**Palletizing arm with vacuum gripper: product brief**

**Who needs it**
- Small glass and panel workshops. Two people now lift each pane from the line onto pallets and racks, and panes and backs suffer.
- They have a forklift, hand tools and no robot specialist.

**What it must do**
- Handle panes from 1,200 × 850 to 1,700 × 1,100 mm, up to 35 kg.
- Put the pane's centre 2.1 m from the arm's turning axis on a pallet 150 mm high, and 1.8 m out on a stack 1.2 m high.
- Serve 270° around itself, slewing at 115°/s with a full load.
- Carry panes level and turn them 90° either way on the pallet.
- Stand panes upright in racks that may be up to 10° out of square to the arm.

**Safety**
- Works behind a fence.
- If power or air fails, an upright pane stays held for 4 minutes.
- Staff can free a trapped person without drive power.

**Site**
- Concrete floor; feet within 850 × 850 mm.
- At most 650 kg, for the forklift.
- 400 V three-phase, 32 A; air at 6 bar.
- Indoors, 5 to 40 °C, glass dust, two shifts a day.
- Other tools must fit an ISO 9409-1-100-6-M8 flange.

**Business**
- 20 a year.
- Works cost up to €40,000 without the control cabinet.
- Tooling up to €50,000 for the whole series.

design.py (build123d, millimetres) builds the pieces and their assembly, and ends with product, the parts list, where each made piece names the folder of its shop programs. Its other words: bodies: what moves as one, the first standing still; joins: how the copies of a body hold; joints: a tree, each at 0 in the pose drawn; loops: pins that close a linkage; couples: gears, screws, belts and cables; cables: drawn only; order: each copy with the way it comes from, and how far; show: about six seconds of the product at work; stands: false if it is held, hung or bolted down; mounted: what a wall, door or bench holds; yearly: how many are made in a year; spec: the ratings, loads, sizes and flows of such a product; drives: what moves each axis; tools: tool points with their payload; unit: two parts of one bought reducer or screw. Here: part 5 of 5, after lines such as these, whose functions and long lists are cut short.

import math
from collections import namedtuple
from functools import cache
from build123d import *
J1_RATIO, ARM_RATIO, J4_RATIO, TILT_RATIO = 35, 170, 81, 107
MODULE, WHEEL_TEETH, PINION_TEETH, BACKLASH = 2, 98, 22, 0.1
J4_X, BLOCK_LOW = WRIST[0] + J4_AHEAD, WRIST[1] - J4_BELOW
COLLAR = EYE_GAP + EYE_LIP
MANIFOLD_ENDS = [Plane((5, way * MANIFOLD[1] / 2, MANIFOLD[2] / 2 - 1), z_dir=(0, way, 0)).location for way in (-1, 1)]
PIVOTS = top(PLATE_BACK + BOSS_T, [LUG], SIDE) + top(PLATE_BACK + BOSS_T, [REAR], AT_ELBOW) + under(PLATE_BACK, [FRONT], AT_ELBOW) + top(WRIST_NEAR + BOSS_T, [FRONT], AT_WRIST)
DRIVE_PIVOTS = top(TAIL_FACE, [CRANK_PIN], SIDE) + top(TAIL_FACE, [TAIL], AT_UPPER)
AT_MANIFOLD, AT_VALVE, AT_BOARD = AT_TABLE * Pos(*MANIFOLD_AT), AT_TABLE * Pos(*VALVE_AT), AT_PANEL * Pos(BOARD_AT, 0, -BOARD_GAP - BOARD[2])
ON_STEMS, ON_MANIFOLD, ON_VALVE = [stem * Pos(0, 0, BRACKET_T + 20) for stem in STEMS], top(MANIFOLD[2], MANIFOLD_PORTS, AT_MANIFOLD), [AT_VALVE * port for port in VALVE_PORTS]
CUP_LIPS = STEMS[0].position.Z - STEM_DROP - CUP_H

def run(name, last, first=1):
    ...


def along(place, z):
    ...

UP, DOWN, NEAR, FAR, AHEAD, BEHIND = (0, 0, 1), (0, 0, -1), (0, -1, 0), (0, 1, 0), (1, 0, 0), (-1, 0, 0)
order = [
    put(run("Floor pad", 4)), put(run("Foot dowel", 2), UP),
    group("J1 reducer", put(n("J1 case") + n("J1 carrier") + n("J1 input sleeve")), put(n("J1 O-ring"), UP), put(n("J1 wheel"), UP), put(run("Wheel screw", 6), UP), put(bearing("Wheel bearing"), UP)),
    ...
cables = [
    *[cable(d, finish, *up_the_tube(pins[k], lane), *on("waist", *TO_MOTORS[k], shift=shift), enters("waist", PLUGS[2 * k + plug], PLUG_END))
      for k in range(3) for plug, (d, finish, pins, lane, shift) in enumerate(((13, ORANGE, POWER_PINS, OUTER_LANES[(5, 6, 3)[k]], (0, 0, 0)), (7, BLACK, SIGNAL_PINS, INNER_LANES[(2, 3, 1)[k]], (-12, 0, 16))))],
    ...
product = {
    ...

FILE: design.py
    "loops": [{"between": between, "at": along(place, COLLAR), "axis": FAR}
              for between, place in ((["drive link", "upper arm"], DRIVE_PIVOTS[1]), (["levelling link", "elbow plate"], PIVOTS[1]), (["upper rod", "wrist"], PIVOTS[3]))],
    "couples": [
        {"follows": "J1 wheel", "drive": "J1", "ratio": -J1_RATIO, "between": ["J1 input sleeve-1", "J1 case-1"], "unit": True},
        {"follows": "J1 rotor", "drive": "J1 wheel", "ratio": -WHEEL_TEETH / PINION_TEETH, "between": ["J1 pinion-1", "J1 wheel-1"]},
        {"follows": "J2 rotor", "drive": "J2", "ratio": -ARM_RATIO, "between": ["J2 input gear-1", "Shoulder case-1"], "unit": True},
        {"follows": "J3 rotor", "drive": "J3", "ratio": -ARM_RATIO, "between": ["J3 input gear-1", "Shoulder case-2"], "unit": True},
        {"follows": "J4 rotor", "drive": "J4", "ratio": J4_RATIO, "between": ["J4 input gear-1", "J4 carrier-1"], "unit": True},
        {"follows": "tilt rotor", "drive": "gripper tilt", "ratio": TILT_RATIO, "between": ["Tilt input gear-1", "Tilt carrier-1"], "unit": True}],
    # Rated is motor x ratio x 0.85, and peak the reducer's limit. J2 has the stouter motor and averages under 8 rpm; J3 is held to its reducer's 15 rpm rating.
    # With 35 kg on the cups, weight asks at most 1,540 N m of J2, 950 of J3 and 120 of the tilt. The robot works behind a fence.
    "drives": [
        {"joint": "J1", "by": ["Long motor stator-1", "Long motor rotor-1"], "rated": 1450, "peak": 4300, "speed": 115, "brake": True},
        {"joint": "J2", "by": ["J2 motor stator-1", "J2 motor rotor-1"], "rated": 1870, "peak": 3900, "speed": 105, "brake": True},
        {"joint": "J3", "by": ["Long motor stator-2", "Long motor rotor-2"], "rated": 1560, "peak": 3900, "speed": 105, "brake": True},
        {"joint": "J4", "by": ["J4 motor stator-1", "J4 motor rotor-1"], "rated": 245, "peak": 610, "speed": 185, "brake": True},
        {"joint": "gripper tilt", "by": ["Tilt motor stator-1", "Tilt motor rotor-1"], "rated": 205, "peak": 610, "speed": 165, "brake": True}],
    # At -80 kPa the cups hold 4,250 N. With a friction of 0.5, 35 kg at J1's full speed and reach asks 1,010 N level and 1,060 N upright, and paths are planned
    # so that all axes together ask no more: a reserve of 4. The emergency stop's ramp of 4.5 m/s2 adds at most 350 N: 1,410 N, a reserve of 3.
    # With a pane on, the peak torques are not used. If the drives fail, and the brakes of J1, J2 and J3 close at once, they ask up to 1,970 N, a reserve of 2.2.
    "tools": [{"on": "Gripper plate-1", "at": [J4_X, 0, CUP_LIPS], "payload_kg": 35}],
    "cables": cables,
    "order": order,
    "show": [
        {"move": {"J2": 12, "J3": -8}, "seconds": 1},
        {"move": {"J2": 0, "J3": 30}, "seconds": 1.2},
        {"move": {"J1": 90, "J4": -90}, "seconds": 1.5},
        {"move": {"J1": 120, "J2": 22, "J3": 22, "J4": 0, "gripper tilt": 80}, "seconds": 1.5},
        {"move": {"J1": 0, "J2": 0, "J3": 0, "gripper tilt": 0}, "seconds": 2}],
    "stands": False,
    "mounted": run("Floor pad", 4),
    "spec": {"grams": 520000, "volts": 400, "watts": 12750, "mates": [["Tool flange-1", "PCD 100"]],
             "flows": [{"of": "air", "bar": 1, "in": along(ON_MANIFOLD[6], 2), "out": along(ON_MANIFOLD[2], 2), "bore": 4},
                       {"of": "air", "bar": 1, "in": along(ON_MANIFOLD[1], 2), "out": along(AT_MANIFOLD * MANIFOLD_ENDS[0], 4), "bore": 4}]},
}
